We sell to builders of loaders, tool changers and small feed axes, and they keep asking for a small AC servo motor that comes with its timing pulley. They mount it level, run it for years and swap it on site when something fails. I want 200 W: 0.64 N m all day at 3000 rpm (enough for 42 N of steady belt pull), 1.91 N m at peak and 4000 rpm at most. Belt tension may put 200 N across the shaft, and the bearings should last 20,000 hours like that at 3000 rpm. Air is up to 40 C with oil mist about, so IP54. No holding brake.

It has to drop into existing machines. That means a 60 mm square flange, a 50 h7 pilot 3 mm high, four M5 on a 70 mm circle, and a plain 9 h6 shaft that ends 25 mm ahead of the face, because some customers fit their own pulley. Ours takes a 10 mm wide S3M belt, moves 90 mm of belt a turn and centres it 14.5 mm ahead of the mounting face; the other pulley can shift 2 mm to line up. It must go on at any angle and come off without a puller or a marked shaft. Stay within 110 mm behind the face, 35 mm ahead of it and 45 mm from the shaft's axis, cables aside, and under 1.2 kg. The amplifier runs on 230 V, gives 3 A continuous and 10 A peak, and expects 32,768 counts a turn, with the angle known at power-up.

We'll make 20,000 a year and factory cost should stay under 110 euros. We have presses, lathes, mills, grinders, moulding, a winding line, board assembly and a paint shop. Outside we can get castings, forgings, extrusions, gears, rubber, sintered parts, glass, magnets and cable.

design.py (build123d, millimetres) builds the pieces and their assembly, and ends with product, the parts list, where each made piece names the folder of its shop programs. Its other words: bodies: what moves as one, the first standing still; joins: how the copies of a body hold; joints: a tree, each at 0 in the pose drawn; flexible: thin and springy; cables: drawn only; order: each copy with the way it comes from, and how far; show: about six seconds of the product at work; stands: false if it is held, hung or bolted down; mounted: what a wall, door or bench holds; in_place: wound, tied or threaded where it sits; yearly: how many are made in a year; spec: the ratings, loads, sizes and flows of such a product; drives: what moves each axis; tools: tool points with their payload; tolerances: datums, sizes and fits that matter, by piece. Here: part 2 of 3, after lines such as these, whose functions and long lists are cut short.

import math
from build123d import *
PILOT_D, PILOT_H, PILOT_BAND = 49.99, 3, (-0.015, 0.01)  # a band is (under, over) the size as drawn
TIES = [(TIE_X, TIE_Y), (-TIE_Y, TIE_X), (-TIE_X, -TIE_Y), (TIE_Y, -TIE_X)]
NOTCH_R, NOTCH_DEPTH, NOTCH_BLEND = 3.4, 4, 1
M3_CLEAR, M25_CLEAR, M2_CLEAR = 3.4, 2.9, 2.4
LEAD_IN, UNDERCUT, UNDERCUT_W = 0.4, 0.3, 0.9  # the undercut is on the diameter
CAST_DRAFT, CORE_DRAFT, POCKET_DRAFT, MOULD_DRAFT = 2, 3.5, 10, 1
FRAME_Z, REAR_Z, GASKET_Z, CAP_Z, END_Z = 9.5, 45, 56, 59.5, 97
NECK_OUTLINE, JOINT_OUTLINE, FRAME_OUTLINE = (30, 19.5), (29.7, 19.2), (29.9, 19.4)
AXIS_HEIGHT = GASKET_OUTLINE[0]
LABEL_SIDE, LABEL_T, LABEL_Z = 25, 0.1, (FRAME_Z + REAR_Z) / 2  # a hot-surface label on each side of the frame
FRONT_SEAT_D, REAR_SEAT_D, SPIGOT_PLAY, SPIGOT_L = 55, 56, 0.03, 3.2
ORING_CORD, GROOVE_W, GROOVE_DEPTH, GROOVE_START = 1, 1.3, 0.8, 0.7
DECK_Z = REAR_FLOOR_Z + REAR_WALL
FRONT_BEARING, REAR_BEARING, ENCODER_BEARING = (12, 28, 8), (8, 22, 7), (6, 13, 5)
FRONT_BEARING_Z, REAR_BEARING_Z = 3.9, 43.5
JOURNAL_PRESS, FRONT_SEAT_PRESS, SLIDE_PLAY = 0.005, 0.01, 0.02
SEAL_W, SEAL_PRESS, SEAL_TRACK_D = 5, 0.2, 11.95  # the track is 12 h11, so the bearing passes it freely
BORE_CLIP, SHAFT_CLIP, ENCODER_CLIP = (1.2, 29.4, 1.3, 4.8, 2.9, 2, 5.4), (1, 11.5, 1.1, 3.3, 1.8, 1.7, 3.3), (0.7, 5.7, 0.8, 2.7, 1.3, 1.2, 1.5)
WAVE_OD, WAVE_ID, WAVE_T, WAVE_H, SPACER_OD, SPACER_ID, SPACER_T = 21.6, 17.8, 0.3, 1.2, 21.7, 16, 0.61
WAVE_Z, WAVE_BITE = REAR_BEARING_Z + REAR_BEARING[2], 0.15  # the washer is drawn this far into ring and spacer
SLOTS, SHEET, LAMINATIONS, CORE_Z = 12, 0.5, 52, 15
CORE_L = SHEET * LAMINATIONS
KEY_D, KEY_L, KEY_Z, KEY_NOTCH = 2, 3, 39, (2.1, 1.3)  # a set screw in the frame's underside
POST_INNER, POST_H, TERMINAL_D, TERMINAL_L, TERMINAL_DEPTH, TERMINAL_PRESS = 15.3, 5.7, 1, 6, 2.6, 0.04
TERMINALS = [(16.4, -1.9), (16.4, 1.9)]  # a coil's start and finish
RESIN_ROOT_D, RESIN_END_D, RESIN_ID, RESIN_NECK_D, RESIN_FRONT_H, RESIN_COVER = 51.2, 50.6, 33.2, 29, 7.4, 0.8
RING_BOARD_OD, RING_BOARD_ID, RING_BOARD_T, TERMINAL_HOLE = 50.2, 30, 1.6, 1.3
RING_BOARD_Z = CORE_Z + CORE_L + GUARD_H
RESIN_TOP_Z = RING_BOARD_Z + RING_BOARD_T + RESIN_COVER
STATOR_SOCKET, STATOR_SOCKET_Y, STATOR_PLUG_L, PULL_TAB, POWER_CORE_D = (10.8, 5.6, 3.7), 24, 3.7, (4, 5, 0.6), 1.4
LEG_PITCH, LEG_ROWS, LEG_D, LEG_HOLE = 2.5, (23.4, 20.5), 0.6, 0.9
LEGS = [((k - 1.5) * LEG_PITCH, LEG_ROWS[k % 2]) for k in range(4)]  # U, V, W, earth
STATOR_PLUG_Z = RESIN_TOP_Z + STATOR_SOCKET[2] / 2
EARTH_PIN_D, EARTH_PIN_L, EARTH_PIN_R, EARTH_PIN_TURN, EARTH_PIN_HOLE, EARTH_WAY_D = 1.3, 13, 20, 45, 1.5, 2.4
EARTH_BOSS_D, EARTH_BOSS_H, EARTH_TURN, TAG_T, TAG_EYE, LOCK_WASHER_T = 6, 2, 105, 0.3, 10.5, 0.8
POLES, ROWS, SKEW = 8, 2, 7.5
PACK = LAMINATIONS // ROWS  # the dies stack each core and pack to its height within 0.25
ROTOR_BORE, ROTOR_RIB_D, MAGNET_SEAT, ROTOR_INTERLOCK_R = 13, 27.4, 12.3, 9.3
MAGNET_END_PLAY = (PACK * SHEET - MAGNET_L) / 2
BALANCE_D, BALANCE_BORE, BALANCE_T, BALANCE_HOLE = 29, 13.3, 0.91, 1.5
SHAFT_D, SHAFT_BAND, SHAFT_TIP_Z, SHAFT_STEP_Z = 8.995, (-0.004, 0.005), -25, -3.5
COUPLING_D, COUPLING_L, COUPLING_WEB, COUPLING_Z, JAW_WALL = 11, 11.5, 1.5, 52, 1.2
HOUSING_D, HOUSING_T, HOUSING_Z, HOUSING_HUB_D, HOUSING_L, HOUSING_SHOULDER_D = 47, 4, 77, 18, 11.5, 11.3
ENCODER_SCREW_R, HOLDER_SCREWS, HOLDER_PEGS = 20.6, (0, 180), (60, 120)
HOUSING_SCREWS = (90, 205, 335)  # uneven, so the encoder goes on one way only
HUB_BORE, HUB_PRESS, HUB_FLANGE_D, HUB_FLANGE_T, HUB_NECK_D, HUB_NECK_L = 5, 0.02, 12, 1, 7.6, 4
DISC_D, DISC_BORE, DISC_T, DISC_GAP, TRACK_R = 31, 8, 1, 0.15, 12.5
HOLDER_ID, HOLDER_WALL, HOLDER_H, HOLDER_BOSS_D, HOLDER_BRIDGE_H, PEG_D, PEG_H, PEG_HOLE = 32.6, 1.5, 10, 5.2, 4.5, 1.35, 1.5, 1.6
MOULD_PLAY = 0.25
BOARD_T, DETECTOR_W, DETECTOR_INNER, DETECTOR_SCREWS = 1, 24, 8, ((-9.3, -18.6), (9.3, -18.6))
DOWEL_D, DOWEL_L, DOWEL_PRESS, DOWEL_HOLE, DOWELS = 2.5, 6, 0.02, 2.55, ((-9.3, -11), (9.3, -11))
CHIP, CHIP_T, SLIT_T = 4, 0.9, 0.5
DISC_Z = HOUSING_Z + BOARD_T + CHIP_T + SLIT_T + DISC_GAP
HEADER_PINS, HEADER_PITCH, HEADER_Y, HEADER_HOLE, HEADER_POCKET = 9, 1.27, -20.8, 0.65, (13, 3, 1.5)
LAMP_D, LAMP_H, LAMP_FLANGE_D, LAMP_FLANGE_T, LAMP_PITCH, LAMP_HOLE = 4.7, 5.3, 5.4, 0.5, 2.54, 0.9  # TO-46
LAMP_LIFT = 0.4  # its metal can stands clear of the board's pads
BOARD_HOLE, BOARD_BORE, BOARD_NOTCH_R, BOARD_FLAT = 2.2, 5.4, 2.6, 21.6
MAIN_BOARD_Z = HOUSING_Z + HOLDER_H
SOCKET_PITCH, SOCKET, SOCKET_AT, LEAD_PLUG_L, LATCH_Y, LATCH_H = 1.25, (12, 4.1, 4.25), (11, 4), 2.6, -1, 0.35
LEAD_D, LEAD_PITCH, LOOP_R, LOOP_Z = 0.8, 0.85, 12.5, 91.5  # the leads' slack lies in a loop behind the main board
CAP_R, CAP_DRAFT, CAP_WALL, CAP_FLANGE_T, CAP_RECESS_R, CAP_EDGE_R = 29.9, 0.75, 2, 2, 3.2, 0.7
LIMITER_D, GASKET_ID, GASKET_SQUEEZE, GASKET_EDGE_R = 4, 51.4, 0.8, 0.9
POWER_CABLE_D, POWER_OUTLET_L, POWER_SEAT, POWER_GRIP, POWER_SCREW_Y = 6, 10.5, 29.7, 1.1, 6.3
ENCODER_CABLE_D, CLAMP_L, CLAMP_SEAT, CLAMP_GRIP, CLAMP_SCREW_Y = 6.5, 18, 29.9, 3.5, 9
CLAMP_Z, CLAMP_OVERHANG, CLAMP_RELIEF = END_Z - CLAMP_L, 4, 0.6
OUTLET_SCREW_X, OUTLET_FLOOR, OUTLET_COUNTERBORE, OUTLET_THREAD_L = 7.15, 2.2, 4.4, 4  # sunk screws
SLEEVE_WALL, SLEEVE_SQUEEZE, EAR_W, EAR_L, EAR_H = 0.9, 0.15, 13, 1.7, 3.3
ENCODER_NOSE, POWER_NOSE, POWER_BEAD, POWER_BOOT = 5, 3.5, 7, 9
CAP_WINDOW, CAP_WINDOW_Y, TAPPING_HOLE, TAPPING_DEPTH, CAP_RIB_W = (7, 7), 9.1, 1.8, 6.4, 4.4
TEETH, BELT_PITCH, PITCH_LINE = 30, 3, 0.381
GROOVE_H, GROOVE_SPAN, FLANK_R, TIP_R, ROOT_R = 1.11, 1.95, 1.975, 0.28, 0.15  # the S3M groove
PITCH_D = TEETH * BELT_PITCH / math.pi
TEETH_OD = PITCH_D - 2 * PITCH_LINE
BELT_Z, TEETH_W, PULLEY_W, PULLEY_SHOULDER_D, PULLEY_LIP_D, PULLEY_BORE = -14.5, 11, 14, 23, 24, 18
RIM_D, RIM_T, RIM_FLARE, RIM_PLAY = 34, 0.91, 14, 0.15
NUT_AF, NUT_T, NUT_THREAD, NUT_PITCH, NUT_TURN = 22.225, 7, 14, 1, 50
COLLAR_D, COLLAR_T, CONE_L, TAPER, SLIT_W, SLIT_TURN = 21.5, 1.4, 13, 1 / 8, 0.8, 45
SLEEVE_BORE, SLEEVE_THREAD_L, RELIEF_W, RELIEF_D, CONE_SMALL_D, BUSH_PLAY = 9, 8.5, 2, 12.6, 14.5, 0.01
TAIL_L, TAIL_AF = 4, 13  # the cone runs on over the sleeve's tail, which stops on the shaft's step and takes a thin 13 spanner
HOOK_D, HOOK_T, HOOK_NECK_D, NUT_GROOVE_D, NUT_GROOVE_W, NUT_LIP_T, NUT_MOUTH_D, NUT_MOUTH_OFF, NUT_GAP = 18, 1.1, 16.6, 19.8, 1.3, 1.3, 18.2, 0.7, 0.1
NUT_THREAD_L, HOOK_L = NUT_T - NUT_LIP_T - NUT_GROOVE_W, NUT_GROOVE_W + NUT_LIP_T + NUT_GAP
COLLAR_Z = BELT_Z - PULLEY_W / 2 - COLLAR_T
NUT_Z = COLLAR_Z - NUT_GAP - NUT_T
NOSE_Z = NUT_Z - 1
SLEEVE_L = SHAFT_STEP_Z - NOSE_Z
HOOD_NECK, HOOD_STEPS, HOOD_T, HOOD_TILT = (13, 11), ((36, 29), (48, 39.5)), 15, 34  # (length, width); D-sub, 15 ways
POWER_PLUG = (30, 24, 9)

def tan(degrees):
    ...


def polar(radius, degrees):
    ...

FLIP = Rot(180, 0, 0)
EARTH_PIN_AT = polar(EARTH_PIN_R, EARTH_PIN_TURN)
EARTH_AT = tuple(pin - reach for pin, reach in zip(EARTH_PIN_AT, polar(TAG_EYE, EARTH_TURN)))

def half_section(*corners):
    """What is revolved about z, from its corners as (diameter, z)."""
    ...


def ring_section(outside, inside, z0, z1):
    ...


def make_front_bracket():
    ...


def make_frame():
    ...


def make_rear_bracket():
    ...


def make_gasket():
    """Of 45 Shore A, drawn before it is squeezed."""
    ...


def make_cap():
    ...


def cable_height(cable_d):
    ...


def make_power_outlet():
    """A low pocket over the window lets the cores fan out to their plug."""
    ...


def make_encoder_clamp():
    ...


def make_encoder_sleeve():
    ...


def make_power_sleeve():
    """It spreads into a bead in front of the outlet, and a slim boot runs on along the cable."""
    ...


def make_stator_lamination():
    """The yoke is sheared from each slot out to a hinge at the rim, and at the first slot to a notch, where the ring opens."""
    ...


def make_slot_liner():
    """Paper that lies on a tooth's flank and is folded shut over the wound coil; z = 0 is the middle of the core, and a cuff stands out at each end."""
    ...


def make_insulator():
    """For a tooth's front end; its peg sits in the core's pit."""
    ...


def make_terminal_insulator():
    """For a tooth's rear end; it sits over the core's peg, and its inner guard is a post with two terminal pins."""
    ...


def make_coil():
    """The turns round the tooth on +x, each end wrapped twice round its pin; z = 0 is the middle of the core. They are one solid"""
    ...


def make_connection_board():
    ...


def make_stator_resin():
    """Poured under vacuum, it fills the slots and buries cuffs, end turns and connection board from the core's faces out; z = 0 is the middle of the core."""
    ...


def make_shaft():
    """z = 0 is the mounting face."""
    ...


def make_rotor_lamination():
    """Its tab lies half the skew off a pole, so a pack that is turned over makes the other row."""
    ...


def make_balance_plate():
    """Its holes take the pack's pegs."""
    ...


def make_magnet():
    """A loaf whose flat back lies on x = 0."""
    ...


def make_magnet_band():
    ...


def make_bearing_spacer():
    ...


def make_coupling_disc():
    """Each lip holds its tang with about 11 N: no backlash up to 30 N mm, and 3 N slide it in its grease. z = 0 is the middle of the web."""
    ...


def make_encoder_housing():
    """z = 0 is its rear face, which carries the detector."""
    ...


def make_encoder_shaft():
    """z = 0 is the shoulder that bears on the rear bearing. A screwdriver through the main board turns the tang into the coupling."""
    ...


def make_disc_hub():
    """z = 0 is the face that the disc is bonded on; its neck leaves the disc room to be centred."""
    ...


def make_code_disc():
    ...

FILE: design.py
def make_holder_ring():
    """It closes the disc's room and carries the main board; a bridge holds the lamp over the track."""
    outside, lean = HOLDER_ID + 2 * HOLDER_WALL, 2 * HOLDER_BRIDGE_H * tan(MOULD_DRAFT)
    with BuildPart() as holder:
        revolve(half_section((HOLDER_ID, 0), (outside, 0), (outside + lean, HOLDER_BRIDGE_H), (outside, HOLDER_H), (HOLDER_ID, HOLDER_H),
                             (HOLDER_ID - lean, HOLDER_BRIDGE_H)), Axis.Z)
        with BuildSketch(Plane.XY.offset(HOLDER_BRIDGE_H)) as bosses:
            with Locations(*[polar(ENCODER_SCREW_R, a) for a in HOLDER_SCREWS]):
                Circle(HOLDER_BOSS_D / 2)
            with Locations(*[polar(outside / 2 + 0.2, a) for a in HOLDER_SCREWS]):
                Rectangle(2, 3)
        extrude(amount=HOLDER_H - HOLDER_BRIDGE_H, taper=MOULD_DRAFT)
        extrude(bosses.sketch, amount=-HOLDER_BRIDGE_H, taper=MOULD_DRAFT)
        with BuildSketch(Plane.XY.offset(HOLDER_BRIDGE_H)):
            with Locations((0, -TRACK_R - 0.4)):
                RectangleRounded(LAMP_D + 3.4, 9, 1)
        extrude(amount=HOLDER_H - HOLDER_BRIDGE_H - LAMP_LIFT - 2 * LAMP_FLANGE_T, taper=MOULD_DRAFT)
        with Locations((0, -TRACK_R)):
            Hole(LAMP_D / 2 + 0.15)
        with Locations(*[polar(ENCODER_SCREW_R, a) for a in HOLDER_SCREWS]):
            Hole(M2_CLEAR / 2)
        with Locations((0, -DETECTOR_INNER, 0)):
            Box(DETECTOR_W + 2 * MOULD_PLAY, HOUSING_D / 2, BOARD_T + MOULD_PLAY, align=(Align.CENTER, Align.MAX, Align.MIN), mode=Mode.SUBTRACT)
        with Locations(*[polar((HOLDER_ID + HOLDER_WALL) / 2, a) for a in HOLDER_PEGS]):
            Cone(PEG_D / 2 - 0.15, PEG_D / 2 - 0.02, PEG_H, align=(Align.CENTER, Align.CENTER, Align.MAX))
    return holder.part


def header_places():
    return [((k - (HEADER_PINS - 1) / 2) * HEADER_PITCH, HEADER_Y) for k in range(HEADER_PINS)]


def make_detector_board():
    with BuildPart() as board:
        with BuildSketch():
            Circle(HOUSING_D / 2)
            with Locations((0, -DETECTOR_INNER)):
                Rectangle(DETECTOR_W, HOUSING_D, align=(Align.CENTER, Align.MAX), mode=Mode.INTERSECT)
            with Locations(*DETECTOR_SCREWS):
                Circle(BOARD_HOLE / 2, mode=Mode.SUBTRACT)
            with Locations(*DOWELS):
                Circle(DOWEL_HOLE / 2, mode=Mode.SUBTRACT)
            with Locations(*header_places()):
                Circle(HEADER_HOLE / 2, mode=Mode.SUBTRACT)
        extrude(amount=BOARD_T)
    return board.part


def make_main_board():
    with BuildPart() as board:
        with BuildSketch():
            Circle(HOUSING_D / 2)
            Circle(BOARD_BORE / 2, mode=Mode.SUBTRACT)
            with Locations((0, BOARD_FLAT)):  # room for the cap's ribs
                Rectangle(HOUSING_D, HOUSING_D, align=(Align.CENTER, Align.MIN), mode=Mode.SUBTRACT)
            for turn in HOUSING_SCREWS:  # ways for the key
                with Locations(polar(ENCODER_SCREW_R + BOARD_NOTCH_R, turn)):
                    SlotCenterToCenter(2 * BOARD_NOTCH_R, 2 * BOARD_NOTCH_R, rotation=turn, mode=Mode.SUBTRACT)
            with Locations(*[polar(ENCODER_SCREW_R, a) for a in HOLDER_SCREWS]):
                Circle(BOARD_HOLE / 2, mode=Mode.SUBTRACT)
            with Locations(*header_places()):
                Circle(HEADER_HOLE / 2, mode=Mode.SUBTRACT)
            with Locations((-LAMP_PITCH / 2, -TRACK_R), (LAMP_PITCH / 2, -TRACK_R)):
                Circle(LAMP_HOLE / 2, mode=Mode.SUBTRACT)
        extrude(amount=BOARD_T)
    return board.part


# ---------------------------------------------------------------- pulley and bushing

def tooth_outline():
    """Each flank is an arc about the point where the other meets the pitch line."""
    with BuildSketch() as groove:
        with Locations((GROOVE_SPAN / 2, PITCH_D / 2)):
            Circle(FLANK_R)
        with Locations((-GROOVE_SPAN / 2, PITCH_D / 2)):
            Circle(FLANK_R, mode=Mode.INTERSECT)
        Circle(TEETH_OD / 2 - GROOVE_H, mode=Mode.SUBTRACT)
        fillet(groove.vertices().sort_by(Axis.Y)[:2], ROOT_R)
    with BuildSketch() as outline:
        Circle(TEETH_OD / 2)
        with PolarLocations(0, TEETH, -90):
            add(groove.sketch, mode=Mode.SUBTRACT)
        fillet([v for v in outline.vertices() if math.hypot(v.X, v.Y) > TEETH_OD / 2 - 0.01], TIP_R)
    return outline.sketch


def pulley_teeth():
    outline = tooth_outline()
    with BuildPart() as teeth:
        extrude(outline, amount=TEETH_W / 2, both=True)
    return teeth.part


def pulley_bore():
    end = PULLEY_W / 2
    return half_section((0, -end), (PULLEY_BORE + 2 * LEAD_IN, -end), (PULLEY_BORE, LEAD_IN - end), (PULLEY_BORE, end - LEAD_IN),
                        (PULLEY_BORE + 2 * LEAD_IN, end), (0, end))


def make_pulley():
    """z = 0 is the middle of the belt; the lips are staked over the flanges."""
    end, lip = PULLEY_W / 2, TEETH_W / 2 + RIM_T
    with BuildPart() as pulley:
        add(pulley_teeth())
        revolve(half_section((0, -end), (PULLEY_LIP_D, -end), (PULLEY_LIP_D, -lip), (PULLEY_SHOULDER_D, -lip), (PULLEY_SHOULDER_D, lip),
                             (PULLEY_LIP_D, lip), (PULLEY_LIP_D, end), (0, end)), Axis.Z)
        revolve(pulley_bore(), Axis.Z, mode=Mode.SUBTRACT)
    return pulley.part


def make_pulley_flange():
    """It lies against the teeth at z = 0 and flares away from the belt."""
    rise = (RIM_D - TEETH_OD) / 2 * tan(RIM_FLARE)
    edge = RIM_T / math.cos(math.radians(RIM_FLARE))
    with BuildPart() as flange:
        revolve(half_section((PULLEY_SHOULDER_D + RIM_PLAY, 0), (TEETH_OD, 0), (RIM_D, rise), (RIM_D, rise + edge),
                             (TEETH_OD - 2 * RIM_T * tan(RIM_FLARE / 2), RIM_T), (PULLEY_SHOULDER_D + RIM_PLAY, RIM_T)), Axis.Z)
    return flange.part


def cone_d(z):
    """The diameter on which sleeve and ring meet, at z behind the mounting face."""
    return CONE_SMALL_D + (z - NOSE_Z - SLEEVE_THREAD_L - RELIEF_W) * TAPER


def make_taper_sleeve():
    """z = 0 is its nose."""
    bore, cone, tail, tail_d = SLEEVE_BORE, SLEEVE_THREAD_L + RELIEF_W, SLEEVE_L - TAIL_L, cone_d(SHAFT_STEP_Z)
    with BuildPart() as sleeve:
        revolve(half_section((bore, 0), (NUT_THREAD - 1.3, 0), (NUT_THREAD, 0.65), (NUT_THREAD, SLEEVE_THREAD_L), (RELIEF_D, SLEEVE_THREAD_L),
                             (RELIEF_D, cone), (CONE_SMALL_D, cone), (tail_d, SLEEVE_L),
                             (bore + 2 * LEAD_IN, SLEEVE_L), (bore, SLEEVE_L - LEAD_IN)), Axis.Z)
        with BuildSketch(Plane.XY.offset(tail)):
            with GridLocations(0, TAIL_AF + tail_d, 1, 2):
                Rectangle(tail_d, tail_d)
        extrude(amount=TAIL_L, mode=Mode.SUBTRACT)
        Box(NUT_AF, SLIT_W, SLEEVE_L, align=(Align.MIN, Align.CENTER, Align.MIN), mode=Mode.SUBTRACT)
    return sleeve.part


def make_cone_ring():
    """z = 0 is the front of its collar; the nut pushes on the rim ahead of that, and pulls behind it."""
    outside, length, bore = PULLEY_BORE - BUSH_PLAY, COLLAR_T + CONE_L, cone_d(COLLAR_Z)
    with BuildPart() as ring:
        revolve(half_section((bore, 0), (bore, -HOOK_L), (HOOK_D, -HOOK_L), (HOOK_D, HOOK_T - HOOK_L), (HOOK_NECK_D, HOOK_T - HOOK_L), (HOOK_NECK_D, 0),
                             (COLLAR_D - 2 * LEAD_IN, 0), (COLLAR_D, LEAD_IN), (COLLAR_D, COLLAR_T), (outside, COLLAR_T), (outside, length - LEAD_IN),
                             (outside - 2 * LEAD_IN, length), (cone_d(COLLAR_Z + length), length)), Axis.Z)
        Box(NUT_AF, SLIT_W, 2 * length, align=(Align.MIN, Align.CENTER, Align.CENTER), mode=Mode.SUBTRACT)
    return ring.part


def make_nut():
    """z = 0 is its front face."""
    corners, face = NUT_AF / math.cos(math.radians(30)), NUT_AF - 0.2
    bevel = (corners + 1 - face) / 2 * tan(30)
    with BuildPart() as nut:
        with BuildSketch():
            RegularPolygon(NUT_AF / 2, 6, major_radius=False)
        extrude(amount=NUT_T)
        revolve(half_section((NUT_THREAD, 0), (face, 0), (corners + 1, bevel), (corners + 1, NUT_T), (NUT_THREAD, NUT_T)), Axis.Z, mode=Mode.INTERSECT)
        revolve(ring_section(NUT_GROOVE_D, 0, NUT_THREAD_L, NUT_T - NUT_LIP_T), Axis.Z, mode=Mode.SUBTRACT)
        with Locations((NUT_MOUTH_OFF, 0, NUT_T)):
            Hole(NUT_MOUTH_D / 2, NUT_LIP_T)
    return nut.part


# ---------------------------------------------------------------- standard parts

def make_socket_screw(d, length):
    """ISO 4762."""
    head, key = {3: (5.5, 2.5), 2.5: (4.5, 2)}[d]
    with BuildPart() as screw:
        revolve(half_section((0, -length), (0.77 * d, -length), (d, 0.12 * d - length), (d, 0), (head, 0), (head, 0.9 * d), (0.91 * head, d), (0, d)), Axis.Z)
        with BuildSketch(Plane.XY.offset(d)):
            RegularPolygon(key / 2, 6, major_radius=False)
        extrude(amount=-0.55 * d, mode=Mode.SUBTRACT)
    return screw.part


def make_pan_screw(d, length):
    """ISO 7045, and the thread-forming 2.2 with its point."""
    head, high, tip, point = {3: (5.6, 2.4, 2.3, 0.36), 2: (4, 1.6, 1.5, 0.24), 2.2: (4.2, 1.83, 0.4, 1.76)}[d]
    with BuildPart() as screw:
        revolve(half_section((0, -length), (tip, -length), (d, point - length), (d, 0), (head, 0), (head, 0.45 * high), (0.85 * head, 0.8 * high),
                             (0.58 * head, high), (0, high)), Axis.Z)
        with BuildSketch(Plane.XY.offset(high)):
            Rectangle(0.5 * head, 0.12 * head)
            Rectangle(0.12 * head, 0.5 * head)
        extrude(amount=-0.58 * high, mode=Mode.SUBTRACT)
    return screw.part


def make_set_screw(d, length):
    """ISO 4026."""
    with BuildPart() as screw:
        revolve(half_section((0, -length), (0.75 * d, -length), (d, 0.12 * d - length), (d, 0), (0, 0)), Axis.Z)
        with BuildSketch():
            RegularPolygon(0.45 * d / 2, 6, major_radius=False)
        extrude(amount=-0.6 * d, mode=Mode.SUBTRACT)
    return screw.part


def make_pin(d, length):
    """A dowel or a terminal pin, with a lead-in at each end; it stands on z = 0."""
    with BuildPart() as pin:
        Cylinder(d / 2, length, align=(Align.CENTER, Align.CENTER, Align.MIN))
        chamfer(pin.edges().filter_by(GeomType.CIRCLE), max(0.1 * d, 0.2))
    return pin.part


def bearing_sizes(size):
    """The inner ring's land, the circle and the radius of the balls, and the rings' chamfer."""
    bore, outside, _ = size
    return bore + 0.32 * (outside - bore), (bore + outside) / 2, 0.14 * (outside - bore), 0.3 if bore > 6 else 0.15


def make_inner_ring(size):
    bore, _, width = size
    land, circle, ball, edge = bearing_sizes(size)
    with BuildPart() as ring:
        revolve(half_section((bore + 2 * edge, 0), (land, 0), (land, width), (bore + 2 * edge, width), (bore, width - edge), (bore, edge)), Axis.Z)
        with Locations((0, 0, width / 2)):
            Torus(circle / 2, ball + 0.03, mode=Mode.SUBTRACT)
    return ring.part


def make_outer_ring(size):
    bore, outside, width = size
    land, circle, ball, edge = bearing_sizes(size)
    rim = outside - 0.24 * (outside - bore)
    with BuildPart() as ring:
        revolve(half_section((land + 0.1, 0.3), (rim, 0.3), (rim, 0), (outside - 2 * edge, 0), (outside, edge), (outside, width - edge),
                             (outside - 2 * edge, width), (rim, width), (rim, width - 0.3), (land + 0.1, width - 0.3)), Axis.Z)
        with Locations((0, 0, width / 2)):
            Torus(circle / 2, ball)
    return ring.part


def make_lip_seal():
    """Its air side, with the dust lip, lies on z = 0; lips and rubber rim are drawn before they are squeezed."""
    shaft, outside = FRONT_BEARING[0], FRONT_BEARING[1] + SEAL_PRESS
    with BuildPart() as seal:
        revolve(half_section((shaft + 0.4, 0), (outside - 0.6, 0), (outside, 0.4), (outside, SEAL_W - 0.5), (outside - 0.8, SEAL_W), (outside - 3, SEAL_W),
                             (outside - 3, 1.4), (shaft + 3, 1.4), (shaft + 2.5, 2.1), (shaft + 4, 2.8), (shaft + 4, SEAL_W - 0.3), (shaft + 2.2, SEAL_W - 0.3),
                             (shaft - 0.35, 3.6), (shaft + 1.6, 1.4), (shaft - 0.2, 0.3)), Axis.Z)
    return seal.part


def make_o_ring(bore):
    with BuildPart() as ring:
        Torus((bore + ORING_CORD) / 2, ORING_CORD / 2)
    return ring.part


def make_bore_circlip():
    thick, groove, _, lug, back, hole, gap = BORE_CLIP
    reach, across = groove / 2 - lug + hole, gap / 2 + hole
    turn = math.asin(across / reach)
    with BuildPart() as ring:
        with BuildSketch():
            Circle(groove / 2)
            with Locations((0, -0.2 * back)):
                Circle(groove / 2 - 0.8 * back, mode=Mode.SUBTRACT)
            with Locations(*[(side * across, -reach * math.cos(turn)) for side in (-1, 1)]):
                Circle(lug / 2 - 0.4)
                Circle(hole / 2, mode=Mode.SUBTRACT)
            Rectangle(gap + 0.2, groove, align=(Align.CENTER, Align.MAX), mode=Mode.SUBTRACT)
        extrude(amount=thick)
    return ring.part


def make_shaft_circlip(size):
    thick, groove, _, lug, back, hole, gap = size
    inner, wide = groove / 2, 2 * hole
    across = (gap + wide) / 2
    with BuildPart() as ring:
        with BuildSketch():
            with Locations((0, 0.2 * back)):
                Circle(inner + 0.8 * back)
            with Locations((-across, -0.6 * inner), (across, -0.6 * inner)):
                Rectangle(wide, inner + lug, align=(Align.CENTER, Align.MAX))
            Circle(inner + lug, mode=Mode.INTERSECT)
            Circle(inner, mode=Mode.SUBTRACT)
            Rectangle(gap, inner + 2 * lug, align=(Align.CENTER, Align.MAX), mode=Mode.SUBTRACT)
            down = math.sqrt((inner + lug - hole) ** 2 - across**2)
            with Locations((-across, -down), (across, -down)):
                Circle(hole / 2, mode=Mode.SUBTRACT)
        extrude(amount=thick)
    return ring.part


def make_wave_washer():
    """Three waves, 2.06 high when free; it pushes with 30 N as fitted."""
    wave = (WAVE_H - WAVE_T) / 2 + WAVE_BITE
    rims = [Edge.make_spline([(*polar(d / 2, a), wave + wave * math.cos(math.radians(3 * a))) for a in range(0, 360, 10)], periodic=True) for d in (WAVE_ID, WAVE_OD)]
    with BuildPart() as washer:
        extrude(Face.make_surface_from_curves(*rims), amount=WAVE_T, dir=(0, 0, 1))
    return washer.part


def make_earth_tag():
    with BuildPart() as tag:
        with BuildSketch():
            Circle(5.5 / 2)
            with Locations((TAG_EYE / 2, 0)):
                SlotCenterToCenter(TAG_EYE, 3)
            Circle(3.2 / 2, mode=Mode.SUBTRACT)
            with Locations((TAG_EYE, 0)):
                Circle(EARTH_PIN_HOLE / 2, mode=Mode.SUBTRACT)
        extrude(amount=TAG_T)
    return tag.part


def make_lock_washer():
    """DIN 127 B for M3, pressed flat."""
    with BuildPart() as washer:
        revolve(ring_section(6.2, 3.1, 0, LOCK_WASHER_T), Axis.Z)
        Box(6.2, 0.3, LOCK_WASHER_T, align=(Align.MIN, Align.CENTER, Align.MIN), mode=Mode.SUBTRACT)
    return washer.part


def make_limiter():
    """It takes a cap screw's preload past the plastic and sets the gasket's squeeze."""
    with BuildPart() as limiter:
        revolve(ring_section(LIMITER_D, 3.2, 0, CAP_Z + CAP_FLANGE_T - GASKET_Z), Axis.Z)
    return limiter.part


def make_warning_label():
    """The hot-surface sign, with its back on z = 0; its black print is drawn as openings that show the frame's paint."""
    high = LABEL_SIDE * math.sin(math.radians(60))
    right = [(0.5 + 0.6 * math.sin(math.radians(60 * k)), k) for k in range(7)]
    left = [(x - 1, y) for x, y in right]
    with BuildPart() as label:
        with BuildSketch() as sign:
            Polygon((-LABEL_SIDE / 2, -high / 2), (LABEL_SIDE / 2, -high / 2), (0, high / 2), align=None)
            fillet(sign.vertices(), 1.5)
            with Locations((0, -7)):
                Rectangle(11, 1.2, mode=Mode.SUBTRACT)
            with Locations((-3, -5), (0, -5), (3, -5)):
                Polygon(*right, *reversed(left), align=None, mode=Mode.SUBTRACT)
        extrude(amount=LABEL_T)
    return label.part


def make_tile(thick):
    """The detector chip, and the glass slit on it."""
    with BuildPart() as tile:
        Box(CHIP, CHIP, thick, align=(Align.CENTER, Align.CENTER, Align.MIN))
    return tile.part


def make_lamp():
    """Its flange stands on z = 0, and its lens sends a parallel beam along +z."""
    with BuildPart() as lamp:
        Cylinder(LAMP_D / 2, LAMP_H, align=(Align.CENTER, Align.CENTER, Align.MIN))
        fillet(lamp.edges().sort_by(Axis.Z)[-1], 1.2)
        Cylinder(LAMP_FLANGE_D / 2, LAMP_FLANGE_T, align=(Align.CENTER, Align.CENTER, Align.MIN))
        with GridLocations(LAMP_PITCH, 0, 2, 1):
            Box(0.5, 0.5, LAMP_LIFT + BOARD_T + 1, align=(Align.CENTER, Align.CENTER, Align.MAX))
    return lamp.part


def make_pin_header():
    """It stands on the detector board and reaches through the main board; its pins and their strip are one solid"""
    with BuildPart() as header:
        Box(HEADER_PINS * HEADER_PITCH, 2.1, 1, align=(Align.CENTER, Align.CENTER, Align.MIN))
        with BuildSketch(Plane.XY.offset(-BOARD_T - 0.6)):
            with GridLocations(HEADER_PITCH, 0, HEADER_PINS, 1):
                Rectangle(0.4, 0.4)
        extrude(amount=HOLDER_H + BOARD_T + 1.6)
    return header.part


def plug_nose(size):
    """The keyed end of the plug for a socket of this size, whose mouth is at y = 0."""
    width, _, height = size
    with BuildSketch(Plane.XZ) as nose:
        with Locations((0, height / 2)):
            Rectangle(width - 2, height - 1.4)
        with Locations((0, height - 0.7)):
            Rectangle(3, 0.6)
    return nose.sketch


def make_socket(size):
    with BuildPart() as socket:
        Box(*size, align=(Align.CENTER, Align.MAX, Align.MIN))
        extrude(plug_nose(size), amount=size[1] - 1, mode=Mode.SUBTRACT)
        with Locations((0, LATCH_Y + 0.03, size[2])):
            Box(2.4, 1.5, 1, align=(Align.CENTER, Align.MAX, Align.MAX), mode=Mode.SUBTRACT)
    return socket.part


def make_plug(size, length):
    """Its latch ramps under the socket's roof and snaps into the window there."""
    width, depth, height = size
    back = height - 0.4
    with BuildPart() as plug:
        extrude(plug_nose(size), amount=depth - 1)
        with BuildSketch(Plane.YZ):
            Polygon((LATCH_Y - 1.3, back), (LATCH_Y, back), (LATCH_Y, back + LATCH_H), (LATCH_Y - 0.3, back + LATCH_H), align=None)
        extrude(amount=1, both=True)
        with BuildSketch(Plane.XZ):
            with Locations((0, height / 2)):
                RectangleRounded(width - 1, height - 0.6, 0.6)
        extrude(amount=-length)
    return plug.part


def make_stator_socket():
    """Its foot and its four staggered legs are potted in, below z = 0."""
    with BuildPart() as socket:
        add(make_socket(STATOR_SOCKET))
        Box(*STATOR_SOCKET[:2], RESIN_COVER, align=(Align.CENTER, Align.MAX, Align.MAX))
        with Locations(*[(x, y - STATOR_SOCKET_Y, -RESIN_COVER) for x, y in LEGS]):
            Cylinder(LEG_D / 2, RING_BOARD_T, align=(Align.CENTER, Align.CENTER, Align.MAX))
    return socket.part


def make_stator_plug():
    """Its tab stands out of the rear bracket, to push and pull it by."""
    with BuildPart() as plug:
        add(make_plug(STATOR_SOCKET, STATOR_PLUG_L))
        with Locations((0, STATOR_PLUG_L, STATOR_SOCKET[2] - 0.3)):
            Box(*PULL_TAB, align=(Align.CENTER, Align.MIN, Align.MAX))
    return plug.part


def make_encoder_plug():
    """A stepped hood with the D-shaped shell of a 15-way D-sub and its two locking screws."""
    face = HOOD_STEPS[-1][0]
    with BuildPart() as plug:
        start, neck = HOOD_NECK
        with BuildSketch(Plane.YZ.offset(start)):
            Circle(neck / 2)
        extrude(amount=-start, taper=4)
        for end, width in HOOD_STEPS:
            with BuildSketch(Plane.YZ.offset(start)):
                RectangleRounded(width, HOOD_T, 1.5)
            extrude(amount=end - start)
            start = end
        with BuildSketch(Plane.YZ.offset(face)) as shell:
            Trapezoid(26, 9, 80)
            fillet(shell.vertices(), 2.5)
            offset(shell.sketch_local, -0.4, mode=Mode.SUBTRACT)
            for count, row in ((8, -1.42), (7, 1.42)):
                with Locations((0, row)):
                    with GridLocations(2.74, 0, count, 1):
                        Circle(0.5)
            with GridLocations(33.32, 0, 2, 1):
                Circle(1.3)
        extrude(amount=5.9)
    return plug.part


def make_power_plug():
    """Four tab contacts in a keyed shroud with a catch."""
    length, width, thick = POWER_PLUG
    with BuildPart() as plug:
        with BuildSketch(Plane.YZ):
            RectangleRounded(width, thick, 1)
        extrude(amount=length)
        with BuildSketch(Plane.YZ.offset(length)):
            Rectangle(width - 2.4, thick - 2.4)
            with Locations((-width / 4, thick / 2 - 1.2)):
                Rectangle(2, 2, mode=Mode.SUBTRACT)
            with GridLocations(5.08, 0, 4, 1):
                Rectangle(0.6, 2.5, mode=Mode.SUBTRACT)
        extrude(amount=-12, mode=Mode.SUBTRACT)
        with Locations((length - 6, 0, thick / 2)):
            Box(3, 5, 1.2, align=(Align.CENTER, Align.CENTER, Align.MIN))
    return plug.part


# ---------------------------------------------------------------- places

MOTOR = Location(Plane((0, 0, AXIS_HEIGHT), x_dir=(-1, 0, 0), z_dir=(0, 1, 0)))
POWER_OUTLET_AT = Pos(0, REAR_Z, AXIS_HEIGHT + POWER_SEAT)
CLAMP_AT = Pos(0, CLAMP_Z, AXIS_HEIGHT + CLAMP_SEAT)
HOOD_HEIGHT = (HOOD_STEPS[-1][1] / 2 - 1.5) * math.sin(math.radians(HOOD_TILT)) + (HOOD_T / 2 - 1.5) * math.cos(math.radians(HOOD_TILT)) + 1.5
ENCODER_PLUG_AT = Pos(-145, 72, HOOD_HEIGHT) * Rot(0, 0, -94) * Rot(-HOOD_TILT, 0, 0)
POWER_PLUG_AT = Pos(-58, 98, POWER_PLUG[2] / 2) * Rot(0, 0, 95)


def at(z, x=0, y=0, turn=0):
    """A place in the motor: z behind the mounting face, x and y across it."""
    return MOTOR * Pos(x, y, z) * Rot(0, 0, turn)


def row_turn(row):
    return (row - (ROWS - 1) / 2) * SKEW


def on_teeth(z):
    return [at(z, turn=k * 360 / SLOTS) for k in range(SLOTS)]


if __name__ == "__main__":
    stator_lamination, rotor_lamination, insulator, coil = make_stator_lamination(), make_rotor_lamination(), make_insulator(), make_coil()
    slot_liner, magnet, balance_plate, pulley_flange, limiter = make_slot_liner(), make_magnet(), make_balance_plate(), make_pulley_flange(), make_limiter()
    warning_label = make_warning_label()
    terminal_insulator, terminal_pin, dowel = make_terminal_insulator(), make_pin(TERMINAL_D, TERMINAL_L), make_pin(DOWEL_D, DOWEL_L)
    encoder_inner, encoder_outer = make_inner_ring(ENCODER_BEARING), make_outer_ring(ENCODER_BEARING)
    encoder_bearings = (HOUSING_Z - HOUSING_L, HOUSING_Z - ENCODER_BEARING[2])
    tie_screw, housing_screw, cap_screw = make_socket_screw(3, 45), make_socket_screw(2.5, 8), make_pan_screw(3, 10)
    holder_screw, detector_screw, outlet_screw, clamp_screw = make_pan_screw(2, 14), make_pan_screw(2, 4), make_pan_screw(2, 5), make_pan_screw(2.2, 8)
    groove_middle, core_middle, core_end, earth_seat = GROOVE_START + GROOVE_W / 2, CORE_Z + CORE_L / 2, CORE_Z + CORE_L, DECK_Z + EARTH_BOSS_H
    assembly = Compound(children=[
        at(0) * make_front_bracket(),  # Front bracket-1
        at(FRAME_Z) * make_frame(),  # Frame-1
        at(KEY_Z, 0, -FRAME_OUTLINE[0]) * Rot(90, 0, 0) * make_set_screw(KEY_D, KEY_L),  # Stator key-1
        at(REAR_Z) * make_rear_bracket(),  # Rear bracket-1
        *[at(NOTCH_DEPTH, x, y) * FLIP * tie_screw for x, y in TIES],  # Tie screw
        at(FRAME_Z + groove_middle) * make_o_ring(FRONT_SEAT_D - 2 * ORING_CORD),  # Front O-ring-1
        at(REAR_Z - groove_middle) * make_o_ring(REAR_SEAT_D - 2 * ORING_CORD),  # Rear O-ring-1
        *[at(CORE_Z + k * SHEET) * stator_lamination for k in range(LAMINATIONS)],  # Stator lamination
        *[place * Rot(0, 0, 180 / SLOTS) * Rot(over, 0, 0) * slot_liner for place in on_teeth(core_middle) for over in (0, 180)],  # Slot liner
        *[place * FLIP * insulator for place in on_teeth(CORE_Z)],  # Insulator
        *[place * terminal_insulator for place in on_teeth(core_end)],  # Terminal insulator

        *[place * Pos(x, y) * terminal_pin for place in on_teeth(core_end + POST_H - TERMINAL_DEPTH) for x, y in TERMINALS],  # Terminal pin
        *[place * coil for place in on_teeth(core_middle)],  # Coil
        at(RING_BOARD_Z) * make_connection_board(),  # Connection board-1
        at(RESIN_TOP_Z, 0, STATOR_SOCKET_Y) * make_stator_socket(),  # Stator socket-1
        at(RESIN_TOP_Z, 0, STATOR_SOCKET_Y) * make_stator_plug(),  # Stator plug-1
        at(RING_BOARD_Z, *EARTH_PIN_AT) * make_pin(EARTH_PIN_D, EARTH_PIN_L),  # Earth pin-1
        at(core_middle) * make_stator_resin(),  # Stator resin-1
        at(earth_seat, *EARTH_AT, EARTH_TURN) * make_earth_tag(),  # Earth tag-1
        at(earth_seat + TAG_T, *EARTH_AT) * make_lock_washer(),  # Lock washer-1
        at(earth_seat + TAG_T + LOCK_WASHER_T, *EARTH_AT) * make_pan_screw(3, 5),  # Earth screw-1
        at(0) * make_shaft(),  # Shaft-1
        *[at(core_middle) * Rot(over, 0, 0) * Pos(0, 0, k * SHEET) * rotor_lamination for over in (180, 0) for k in range(PACK)],  # Rotor lamination
        *[at(z) * balance_plate for z in (CORE_Z - BALANCE_T, core_end)],  # Balance plate
        *[at(CORE_Z + row * PACK * SHEET + MAGNET_END_PLAY, turn=row_turn(row) + k * 360 / POLES) * Pos(MAGNET_SEAT, 0) * magnet for row in range(ROWS) for k in range(POLES)],  # Magnet
        at(CORE_Z + MAGNET_END_PLAY) * make_magnet_band(),  # Magnet band-1
        at(FRONT_BEARING_Z) * make_inner_ring(FRONT_BEARING),  # Front bearing inner-1
        at(FRONT_BEARING_Z) * make_outer_ring(FRONT_BEARING),  # Front bearing outer-1
        at(FRONT_BEARING_Z - BORE_CLIP[0]) * make_bore_circlip(),  # Bore circlip-1
        at(FRONT_BEARING_Z - SHAFT_CLIP[0]) * make_shaft_circlip(SHAFT_CLIP),  # Shaft circlip-1
        at(SEAL_W - PILOT_H) * FLIP * make_lip_seal(),  # Lip seal-1
        at(REAR_BEARING_Z) * make_inner_ring(REAR_BEARING),  # Rear bearing inner-1
        at(REAR_BEARING_Z) * make_outer_ring(REAR_BEARING),  # Rear bearing outer-1
        at(WAVE_Z - WAVE_BITE) * make_wave_washer(),  # Wave washer-1
        at(WAVE_Z + WAVE_H) * make_bearing_spacer(),  # Bearing spacer-1
        at(COUPLING_Z + COUPLING_L / 2) * make_coupling_disc(),  # Coupling disc-1
        at(HOUSING_Z) * make_encoder_housing(),  # Encoder housing-1
        *[at(HOUSING_Z, *polar(ENCODER_SCREW_R, a)) * housing_screw for a in HOUSING_SCREWS],  # Housing screw
        *[at(z) * encoder_inner for z in encoder_bearings],  # Encoder bearing inner
        *[at(z) * encoder_outer for z in encoder_bearings],  # Encoder bearing outer
        at(HOUSING_Z) * make_encoder_shaft(),  # Encoder shaft-1
        at(HOUSING_Z - HOUSING_L - ENCODER_CLIP[0]) * make_shaft_circlip(ENCODER_CLIP),  # Encoder circlip-1
        at(DISC_Z) * make_disc_hub(),  # Disc hub-1
        at(DISC_Z) * make_code_disc(),  # Code disc-1
        *[at(HOUSING_Z - HOUSING_T, x, y) * dowel for x, y in DOWELS],  # Dowel
        at(HOUSING_Z) * make_detector_board(),  # Detector board-1
        *[at(HOUSING_Z + BOARD_T, x, y) * detector_screw for x, y in DETECTOR_SCREWS],  # Detector screw
        at(HOUSING_Z + BOARD_T, 0, -TRACK_R) * make_tile(CHIP_T),  # Detector-1
        at(HOUSING_Z + BOARD_T + CHIP_T, 0, -TRACK_R) * make_tile(SLIT_T),  # Fixed slit-1
        at(HOUSING_Z + BOARD_T, 0, HEADER_Y) * make_pin_header(),  # Pin header-1
        at(HOUSING_Z) * make_holder_ring(),  # Holder ring-1
        at(MAIN_BOARD_Z - LAMP_LIFT, 0, -TRACK_R) * FLIP * make_lamp(),  # Lamp-1
        at(MAIN_BOARD_Z) * make_main_board(),  # Main board-1
        *[at(MAIN_BOARD_Z + BOARD_T, *polar(ENCODER_SCREW_R, a)) * holder_screw for a in HOLDER_SCREWS],  # Holder screw
        at(MAIN_BOARD_Z + BOARD_T, *SOCKET_AT, 180) * make_socket(SOCKET),  # Lead socket-1
        at(MAIN_BOARD_Z + BOARD_T, *SOCKET_AT, 180) * make_plug(SOCKET, LEAD_PLUG_L),  # Lead plug-1
        at(GASKET_Z - GASKET_SQUEEZE / 2) * make_gasket(),  # Gasket-1
        *[at(GASKET_Z, x, y) * limiter for x, y in TIES],  # Limiter
        at(CAP_Z) * make_cap(),  # Cap-1
        *[at(CAP_Z + CAP_FLANGE_T, x, y) * cap_screw for x, y in TIES],  # Cap screw
        *[at(LABEL_Z, side * FRAME_OUTLINE[0]) * Rot(0, side * 90, 0) * warning_label for side in (-1, 1)],  # Warning label
        CLAMP_AT * make_encoder_clamp(),  # Encoder clamp-1
        CLAMP_AT * make_encoder_sleeve(),  # Encoder sleeve-1
        *[CLAMP_AT * Pos(side * OUTLET_SCREW_X, CLAMP_SCREW_Y, OUTLET_FLOOR) * clamp_screw for side in (-1, 1)],  # Clamp screw
        POWER_OUTLET_AT * make_power_outlet(),  # Power outlet-1
        POWER_OUTLET_AT * make_power_sleeve(),  # Power sleeve-1
        *[POWER_OUTLET_AT * Pos(side * OUTLET_SCREW_X, POWER_SCREW_Y, OUTLET_FLOOR) * outlet_screw for side in (-1, 1)],  # Outlet screw
        ENCODER_PLUG_AT * make_encoder_plug(),  # Encoder plug-1
        POWER_PLUG_AT * make_power_plug(),  # Power plug-1
        at(BELT_Z) * make_pulley(),  # Pulley-1
        at(BELT_Z - TEETH_W / 2) * FLIP * pulley_flange,  # Pulley flange-1
        at(BELT_Z + TEETH_W / 2) * pulley_flange,  # Pulley flange-2
        at(NOSE_Z, turn=SLIT_TURN) * make_taper_sleeve(),  # Taper sleeve-1
        at(COLLAR_Z, turn=SLIT_TURN + 180) * make_cone_ring(),  # Cone ring-1
        at(NUT_Z, turn=NUT_TURN) * make_nut(),  # Nut-1
    ])


# ---------------------------------------------------------------- product

def copies(name, count):
    return [f"{name}-{k + 1}" for k in range(count)]


def made(name, material, finish, **more):
    return {name: {"folder": name.lower().replace(" ", "_"), "material": material, "finish": finish, **more}}


def thread(d, pitch, start, end, male=False):
    return {"male": male, "d": d, "pitch": pitch, "from": list(start), "to": list(end)}


def spot(x, y, z):
    """A point of the motor in the product's frame."""
    return [round(v, 2) for v in at(z, x, y).position]


def fits(*seats):
    """The round faces of a piece that are held to a band, each as (diameter, z, band)."""
    return {"features": [{"at": [0, d / 2, z], "size": band} for d, z, band in seats]}


def put(names, way, travel):
    return {"put": [names] if isinstance(names, str) else names, "from": way, "travel": travel}


def lead(d, finish, *points):
    """A cable through points, each with the way that it runs there."""
    return {"d": d, "finish": finish, "through": [["frame", list(place), list(way)] for place, way in points]}


def pigtail(d, finish, start, loop, plug):
    """A cable that leaves its outlet forward, rises in a loop and runs down into the back of its plug."""
    places = [Vector(place) for place in (*start, *loop, plug.position)]
    ways = [FRONT] * len(start) + [(b - a).normalized() for a, b in zip(places[len(start) - 1:], places[len(start) + 1:])]
    return lead(d, finish, *zip(places, [*ways, (plug * Pos(1, 0, 0)).position - plug.position]))


def power_core(colour, side, up, way):
    """From its place in the jacket, in one bend, down into its way of the stator's plug."""
    x, y = side * (POWER_CORE_D + 0.05) / 2, up * (POWER_CORE_D + 0.05) / 2
    return lead(POWER_CORE_D, f"{colour} plastic", ([x, POWER_JACKET_Z, POWER_HEIGHT + y], BACK),
                (spot(LEGS[way][0], STATOR_SOCKET_Y + STATOR_PLUG_L, STATOR_PLUG_Z), DOWN))


def encoder_lead(colour, way):
    """From the jacket's end through the cap's window and once round behind the main board, so the cap comes off with the plug in."""
    side, (x, y) = way - 3, SOCKET_AT
    loop = [(spot(*polar(LOOP_R + side * LEAD_PITCH, a), LOOP_Z), [polar(1, a)[1], 0, polar(1, a)[0]]) for a in (150, 195, 240, 285)]
    return lead(LEAD_D, f"{colour} plastic", ([0.6 * side, ENCODER_JACKET_Z, ENCODER_HEIGHT + 0.6 * (-1) ** way], BACK),
                ([LEAD_PITCH * side, CLAMP_Z + CAP_WINDOW_Y + 1, AXIS_HEIGHT + CLAMP_SEAT - CAP_WALL], DOWN),
                (spot(-LEAD_PITCH * side, BOARD_FLAT, LOOP_Z - 1), DOWN), *loop,
                (spot(x + side * SOCKET_PITCH, y - LEAD_PLUG_L, MAIN_BOARD_Z + BOARD_T + SOCKET[2] / 2), UP))


FRONT, BACK, UP, DOWN = [0, -1, 0], [0, 1, 0], [0, 0, 1], [0, 0, -1]
RED, BLACK = "#d8343f plastic", "#2b3334 paint"
STATOR_STACK, ROTOR_STACK = copies("Stator lamination", LAMINATIONS), copies("Rotor lamination", LAMINATIONS)
PACKS = [ROTOR_STACK[:PACK], ROTOR_STACK[PACK:]]  # each counted from the middle of the rotor outward
LINERS, COILS, MAGNETS = copies("Slot liner", 2 * SLOTS), copies("Coil", SLOTS), copies("Magnet", ROWS * POLES)
INSULATORS, POSTS, PINS = copies("Insulator", SLOTS), copies("Terminal insulator", SLOTS), copies("Terminal pin", 2 * SLOTS)
POWER_HEIGHT = AXIS_HEIGHT + POWER_SEAT + cable_height(POWER_CABLE_D)
ENCODER_HEIGHT = AXIS_HEIGHT + CLAMP_SEAT + cable_height(ENCODER_CABLE_D)
POWER_JACKET_Z, ENCODER_JACKET_Z = REAR_Z + POWER_GRIP + EAR_L, CLAMP_Z + CLAMP_GRIP + 2
POWER_LOOP = [(0, 14, 65), (2, -11, 70.5), (1, -28, 90), (-9, -23, 102), (-29, -13, 109.5), (-50, -2, 104), (-60, 12, 77), (-61.5, 36, 38), (-60, 66, 14)]
ENCODER_LOOP = [(-7, 49, 74), (-9, 17.5, 85), (-12, 1, 91.5), (-25, -11, 100.5), (-59, -10, 109.5), (-86, 5, 107), (-96, 26, 95), (-102, 57, 47),
                (-108, 92, 27), (-126, 108, 20), (-143, 94, 17)]
POWER_CORES = [("red", 1, 1), ("white", 1, -1), ("black", -1, -1), ("green", -1, 1)]  # with their places in the jacket

product = {
    "name": "AC servo motor with timing pulley",
    "yearly": 20000,
    "pieces": {
        **made("Front bracket", "aluminium A380", "aluminium", inside=BLACK),  # painted black but for its turned faces
        **made("Frame", "aluminium 6063-T6", BLACK),
        **made("Rear bracket", "aluminium A380", BLACK),
        **made("Stator lamination", "electrical steel M400-50A", "steel"),
        **made("Insulator", "PBT-GF30 V0", "white plastic"),
        **made("Terminal insulator", "PBT-GF30 V0", "white plastic"),
        **made("Connection board", "FR4", "green"),
        **made("Shaft", "steel C45", "steel"),
        **made("Rotor lamination", "electrical steel M400-50A", "steel"),
        **made("Balance plate", "brass C260", "brass"),
        **made("Bearing spacer", "stainless steel 304", "stainless steel"),
        **made("Coupling disc", "PPSU", "black plastic", flexible=True),
        **made("Encoder housing", "aluminium A380", "aluminium"),
        **made("Encoder shaft", "stainless steel 303", "stainless steel"),
        **made("Disc hub", "aluminium 6061-T6", "aluminium"),
        **made("Holder ring", "PBT-GF30", "black plastic"),
        **made("Detector board", "FR4", "green"),
        **made("Main board", "FR4", "green"),
        **made("Gasket", "rubber NBR", "black rubber"),
        **made("Cap", "PBT-GF30 V0", RED),
        **made("Encoder clamp", "PBT-GF30 V0", RED),
        **made("Encoder sleeve", "TPU", "black rubber"),
        **made("Power outlet", "PBT-GF30 V0", "#343d3f plastic"),
        **made("Power sleeve", "TPU", "black rubber"),
        **made("Pulley", "aluminium 6061-T6", "aluminium", set=True),
        **made("Pulley flange", "aluminium 5052-H32", "aluminium"),
        **made("Taper sleeve", "steel C45", "bright steel", threads=[thread(NUT_THREAD, NUT_PITCH, (0, 0, 0), (0, 0, SLEEVE_THREAD_L), male=True)]),
        **made("Cone ring", "steel C45", "bright steel"),
        **made("Nut", "steel C45", "blackened steel", threads=[thread(NUT_THREAD, NUT_PITCH, (0, 0, 0), (0, 0, NUT_THREAD_L))]),
        "Slot liner": {"bought": "aramid insulating paper 0.25 mm, class F, from the roll", "material": "paper", "finish": "#e6dcc0 plastic", "grams": 0.13},
        "Coil": {"bought": "enamelled copper wire 0.56 mm, grade 2, class F, 42 turns", "material": "copper", "finish": "copper", "grams": 7.7},
        "Terminal pin": {"bought": "barbed terminal pin 1 x 6", "material": "brass, tinned", "finish": "tinned", "grams": 0.04},
        "Earth pin": {"bought": "solder pin 1.3 x 13", "material": "brass, tinned", "finish": "tinned", "grams": 0.15},
        "Stator socket": {"bought": "latching board socket, angled, 4 ways at 2.5 pitch, 250 V 5 A, 10 A peak", "material": "plastic", "finish": "white plastic", "grams": 0.5},
        "Stator plug": {"bought": "latching crimp plug, 4 ways at 2.5 pitch, 250 V 5 A, 10 A peak", "material": "plastic", "finish": "white plastic", "grams": 0.4},
        "Stator resin": {"bought": "filled epoxy potting resin, class F", "material": "epoxy resin", "finish": "#3a3f3a plastic", "grams": 19},
        "Magnet": {"bought": "neodymium loaf magnet N45SH 9.4 x 3 x 12.7", "material": "neodymium", "finish": "nickel", "grams": 2.2},
        "Magnet band": {"bought": "glass-fibre banding tape with epoxy resin, 0.2 mm", "material": "glass fibre", "finish": "#c9c08a plastic", "grams": 1},
        "Front bearing inner": {"bought": "BEARING 6001"},
        "Front bearing outer": {"bought": "BEARING 6001"},
        "Rear bearing inner": {"bought": "BEARING 608"},
        "Rear bearing outer": {"bought": "BEARING 608"},
        "Encoder bearing inner": {"bought": "BEARING 686"},
        "Encoder bearing outer": {"bought": "BEARING 686"},
        "Lip seal": {"bought": "rotary shaft seal 12 x 28 x 5, type AS with dust lip, nbr, greased", "material": "rubber", "finish": "black rubber", "grams": 4},
        "Front O-ring": {"bought": "ORING 53x1"},
        "Rear O-ring": {"bought": "ORING 54x1"},
        "Bore circlip": {"bought": "bore circlip DIN 472 28 x 1.2, groove 29.4 x 1.3", "material": "spring steel", "finish": "blackened spring steel", "grams": 1.8},
        "Shaft circlip": {"bought": "shaft circlip DIN 471 12 x 1, groove 11.5 x 1.1", "material": "spring steel", "finish": "blackened spring steel", "grams": 0.5},
        "Encoder circlip": {"bought": "shaft circlip DIN 471 6 x 0.7, groove 5.7 x 0.8", "material": "spring steel", "finish": "blackened spring steel", "grams": 0.14, "flexible": True},
        "Wave washer": {"bought": "wave spring washer for bearing 608, 21.6 x 17.8 x 0.3, 2.06 high when free, 30 N at 1.2", "material": "spring steel", "finish": "bright steel", "grams": 0.28, "flexible": True},
        "Earth tag": {"bought": "solder tag M3, straight", "material": "brass, tinned", "finish": "tinned", "grams": 0.1},
        "Lock washer": {"bought": "spring lock washer M3, DIN 127 B, 3.1 x 6.2 x 0.8", "material": "zinc steel", "finish": "zinc steel", "grams": 0.11},
        "Limiter": {"bought": "compression limiter for M3, 4 x 3.2 x 5.5", "material": "stainless steel", "finish": "stainless steel", "grams": 0.2},
        "Warning label": {"bought": "hot-surface label ISO 7010 W017, 25 mm side, self-adhesive polyester, for oil and 120 C", "material": "plastic", "finish": "#f2c230 plastic", "grams": 0.04},
        "Code disc": {"bought": "glass code disc 31 x 8 x 1, nonius tracks of 512, 511 and 496 lines", "material": "glass", "finish": "clear", "grams": 1.8},
        "Fixed slit": {"bought": "glass reticle 4 x 4 x 0.5 for three tracks, with a clear window", "material": "glass", "finish": "clear", "grams": 0.02},
        "Detector": {"bought": "photodiode array with amplifiers, three sine-cosine pairs and a monitor diode, 3.3 V, 125 C, DFN 4 x 4", "material": "plastic", "finish": "black plastic", "grams": 0.04},
        "Lamp": {"bought": "infrared encoder LED with collimating lens, TO-46, 850 nm, 20 mA, 125 C", "material": "glass", "finish": "clear", "grams": 0.3},
        "Pin header": {"bought": "board-stacking pin header 1x9, 1.27 mm pitch", "material": "brass", "finish": "black plastic", "grams": 0.25},
        "Lead socket": {"bought": "JST GH socket SM07B-GHS-TB, 7 ways, 1 A", "material": "plastic", "finish": "white plastic", "grams": 0.25},
        "Lead plug": {"bought": "JST GH plug GHR-07V-S, 7 ways, 1 A", "material": "plastic", "finish": "white plastic", "grams": 0.2},
        "Encoder plug": {"bought": "D-sub plug, 15 ways, with hood", "material": "plastic", "finish": "#2b3133 plastic", "grams": 26},
        "Power plug": {"bought": "keyed power plug, 4 ways, 250 V 12 A", "material": "plastic", "finish": "black plastic", "grams": 8},
        "Dowel": {"bought": "ISO2338 2.5x6"},
        # The machine screws go in with thread-locking compound; the earth screw stays bare, on its lock washer
        "Tie screw": {"bought": "ISO4762 M3x45", "finish": "blackened steel"},
        "Stator key": {"bought": "ISO4026 M2x3", "finish": "blackened steel"},
        "Housing screw": {"bought": "ISO4762 M2.5x8"},
        "Cap screw": {"bought": "ISO7045 M3x10", "finish": "blackened steel"},
        "Earth screw": {"bought": "ISO7045 M3x5"},
        "Holder screw": {"bought": "ISO7045 M2x14"},
        "Detector screw": {"bought": "ISO7045 M2x4"},
        "Outlet screw": {"bought": "ISO7045 M2x5", "finish": "blackened steel"},
        "Clamp screw": {"bought": "TAPPING 2.2x8", "finish": "blackened steel"},
    },
    "bodies": {
        "frame": ["Front bracket-1"],
        "rotor": ["Shaft-1", *ROTOR_STACK, *MAGNETS, *copies("Balance plate", 2), "Magnet band-1", "Front bearing inner-1", "Rear bearing inner-1",
                  "Shaft circlip-1", "Coupling disc-1", "Encoder shaft-1", *copies("Encoder bearing inner", 2), "Encoder circlip-1", "Disc hub-1", "Code disc-1",
                  "Pulley-1", *copies("Pulley flange", 2), "Taper sleeve-1", "Cone ring-1", "Nut-1"],
    },
    "joins": [
        # The stacks leave their dies interlocked; the stator is potted with its coils, and the frame is shrunk on it
        *[[a, b, "press"] for stack in (STATOR_STACK, *PACKS) for a, b in zip(stack, stack[1:])],
        *[[name, "Frame-1", "press"] for name in STATOR_STACK[math.ceil(UNDERCUT_W / SHEET):]],
        *[[name, "Stator resin-1", "glue"] for name in (STATOR_STACK[0], STATOR_STACK[-1], *LINERS, *COILS, *INSULATORS, *POSTS)],
        *[join for k, pin in enumerate(PINS) for join in ([pin, POSTS[k // 2], "press"], [COILS[k // 2], pin, "solder"], [pin, "Connection board-1", "solder"])],
        *[[name, "Connection board-1", "solder"] for name in ("Stator socket-1", "Earth pin-1")],
        ["Earth pin-1", "Earth tag-1", "solder"], ["Stator plug-1", "Stator socket-1", "snap"],
        *[[name, "Shaft-1", "press"] for name in (*ROTOR_STACK, "Front bearing inner-1", "Rear bearing inner-1")],
        *[[plate, pack[-1], "glue"] for plate, pack in zip(copies("Balance plate", 2), PACKS)],
        *[[name, PACKS[k // POLES][PACK // 2], "glue"] for k, name in enumerate(MAGNETS)],
        ["Magnet band-1", MAGNETS[0], "tie"],
        ["Front bearing outer-1", "Front bracket-1", "press"], ["Lip seal-1", "Front bracket-1", "press"],
        ["Bore circlip-1", "Front bracket-1", "snap"], ["Shaft circlip-1", "Shaft-1", "snap"], ["Encoder circlip-1", "Encoder shaft-1", "snap"],
        *[[name, "Encoder housing-1", "glue"] for name in copies("Encoder bearing outer", 2)],  # retaining compound, cured at 70 C on a centring mandrel
        *[[name, "Encoder shaft-1", "glue"] for name in copies("Encoder bearing inner", 2)],  # bonded under a 10 N weight, which preloads the pair
        ["Disc hub-1", "Encoder shaft-1", "press"], ["Code disc-1", "Disc hub-1", "glue"], ["Fixed slit-1", "Detector-1", "glue"],
        *[[name, "Encoder housing-1", "press"] for name in copies("Dowel", 2)],
        *[[name, "Detector board-1", "solder"] for name in ("Detector-1", "Pin header-1")],
        *[[name, "Main board-1", "solder"] for name in ("Lamp-1", "Lead socket-1", "Pin header-1")],
        ["Lead plug-1", "Lead socket-1", "snap"],
        # Both outlets are bedded in sealant, and the key's thread is sealed
        ["Power outlet-1", "Rear bracket-1", "glue"], ["Encoder clamp-1", "Cap-1", "glue"], ["Stator key-1", "Frame-1", "glue"],
        *[[name, "Frame-1", "glue"] for name in copies("Warning label", 2)],
        *[["Pulley-1", name, "stake"] for name in copies("Pulley flange", 2)],
        # 10 N m on the nut, against a spanner on the sleeve's tail, wedges the oiled slit cones, which then grip 8.5 N m or more; backed off, the nut frees them;
        # it is the cones that clamp, not a screw across the slit
        ["Taper sleeve-1", "Shaft-1", "clamp"], ["Cone ring-1", "Pulley-1", "clamp"],
    ],
    # Pilot and spigots h7, the floating bearing's pocket H7, the shaft's end h6; core and disc hub stay tight when hot
    "tolerances": {
        "Front bracket": fits((PILOT_D, -PILOT_H / 2, PILOT_BAND), (FRONT_SEAT_D - SPIGOT_PLAY, FRAME_Z + SPIGOT_L - 2 * LEAD_IN, (0, SPIGOT_PLAY))),
        "Frame": fits((FRONT_SEAT_D, SPIGOT_L / 2, "H6"), (REAR_SEAT_D, CORE_Z + CORE_L / 2 - FRAME_Z, "H6")),
        "Rear bracket": fits(*[(REAR_SEAT_D - SPIGOT_PLAY, z, (0, SPIGOT_PLAY)) for z in (-GROOVE_START / 2, 2 * LEAD_IN - SPIGOT_L)],
                             (REAR_BEARING[1] + SLIDE_PLAY, REAR_BEARING_Z + REAR_BEARING[2] / 2 - REAR_Z, (-SLIDE_PLAY, 0))),
        "Shaft": fits((SHAFT_D, BELT_Z, SHAFT_BAND)),
        "Encoder shaft": fits((HUB_BORE + HUB_PRESS, DISC_Z - HOUSING_Z, "js5")),
        "Disc hub": fits((HUB_BORE, HUB_NECK_L / 2, "H6")),
    },
    "joints": [{"name": "shaft", "type": "hinge", "on": "frame", "moves": "rotor", "at": spot(0, 0, FRONT_BEARING_Z), "axis": FRONT}],
    # 168 turns and 0.94 ohm a phase give 0.22 N m an ampere: 200 W at 3000 rpm with 2.9 A, the peak with 9.2 A; 4000 rpm at most
    "drives": [{"joint": "shaft", "by": [STATOR_STACK[LAMINATIONS // 4], MAGNETS[0]], "rated": 0.64, "peak": 1.91, "speed": 4000 * 6, "brake": False}],
    "tools": [{"on": "Pulley-1", "at": spot(PITCH_D / 2, 0, BELT_Z), "payload_kg": 4.3}],  # the load is a belt's pull of 42 N, not a weight
    # Motor rail: three phases from a 3 A amplifier on 200 to 230 V mains, 2.9 A rated and 9.2 A peak, by the power plug (12 A), the power pigtail
    #   (4 x 0.5 mm2), the stator's plug and socket and the connection board to the twelve coils in star; the fourth core earths the rear bracket
    #   by the same plug, the earth pin and its tag.
    # Encoder rail: 5 V, 0.1 A from the amplifier, and 3.6 V from its back-up cell, by the D-sub plug, the encoder pigtail and the lead plug to
    #   the main board; its 3.3 V feeds the lamp and, by the pin header, the detector. Angle and overheat alarm return on the RS-485 pair.
    # Each pigtail comes tested, with a plug at each end and its sleeve moulded on the jacket.
    # There is no brake, fan or stop button: on a stop the amplifier, in its own cabinet, cuts the motor rail and shorts the phases.
    #   It also holds the fuses of both rails and trips on overload.
    "cables": [
        pigtail(POWER_CABLE_D, "#333b3c rubber", [(0, z, POWER_HEIGHT) for z in (POWER_JACKET_Z, REAR_Z - POWER_BOOT - 1.5)], POWER_LOOP, POWER_PLUG_AT),
        pigtail(ENCODER_CABLE_D, "#1f2224 rubber", [(0, z, ENCODER_HEIGHT) for z in (ENCODER_JACKET_Z, CLAMP_Z - ENCODER_NOSE)], ENCODER_LOOP, ENCODER_PLUG_AT),
        *[power_core(*core, way) for way, core in enumerate(POWER_CORES)],
        *[encoder_lead(colour, way) for way, colour in enumerate(("red", "black", "blue", "white", "orange", "brown", "grey"))],
    ],
    "order": [
        # The dies stack the core and both packs
        *[{"group": name, "steps": [{"put": [stack[0]]}, *[put(sheet, way, 5) for sheet in stack[1:]]]}
          for name, stack, way in (("core", STATOR_STACK, BACK), ("front pack", PACKS[0], FRONT), ("rear pack", PACKS[1], BACK))],
        {"group": "connection board", "steps": [{"put": ["Connection board-1"]}, put(["Stator socket-1", "Earth pin-1"], BACK, 5)]},
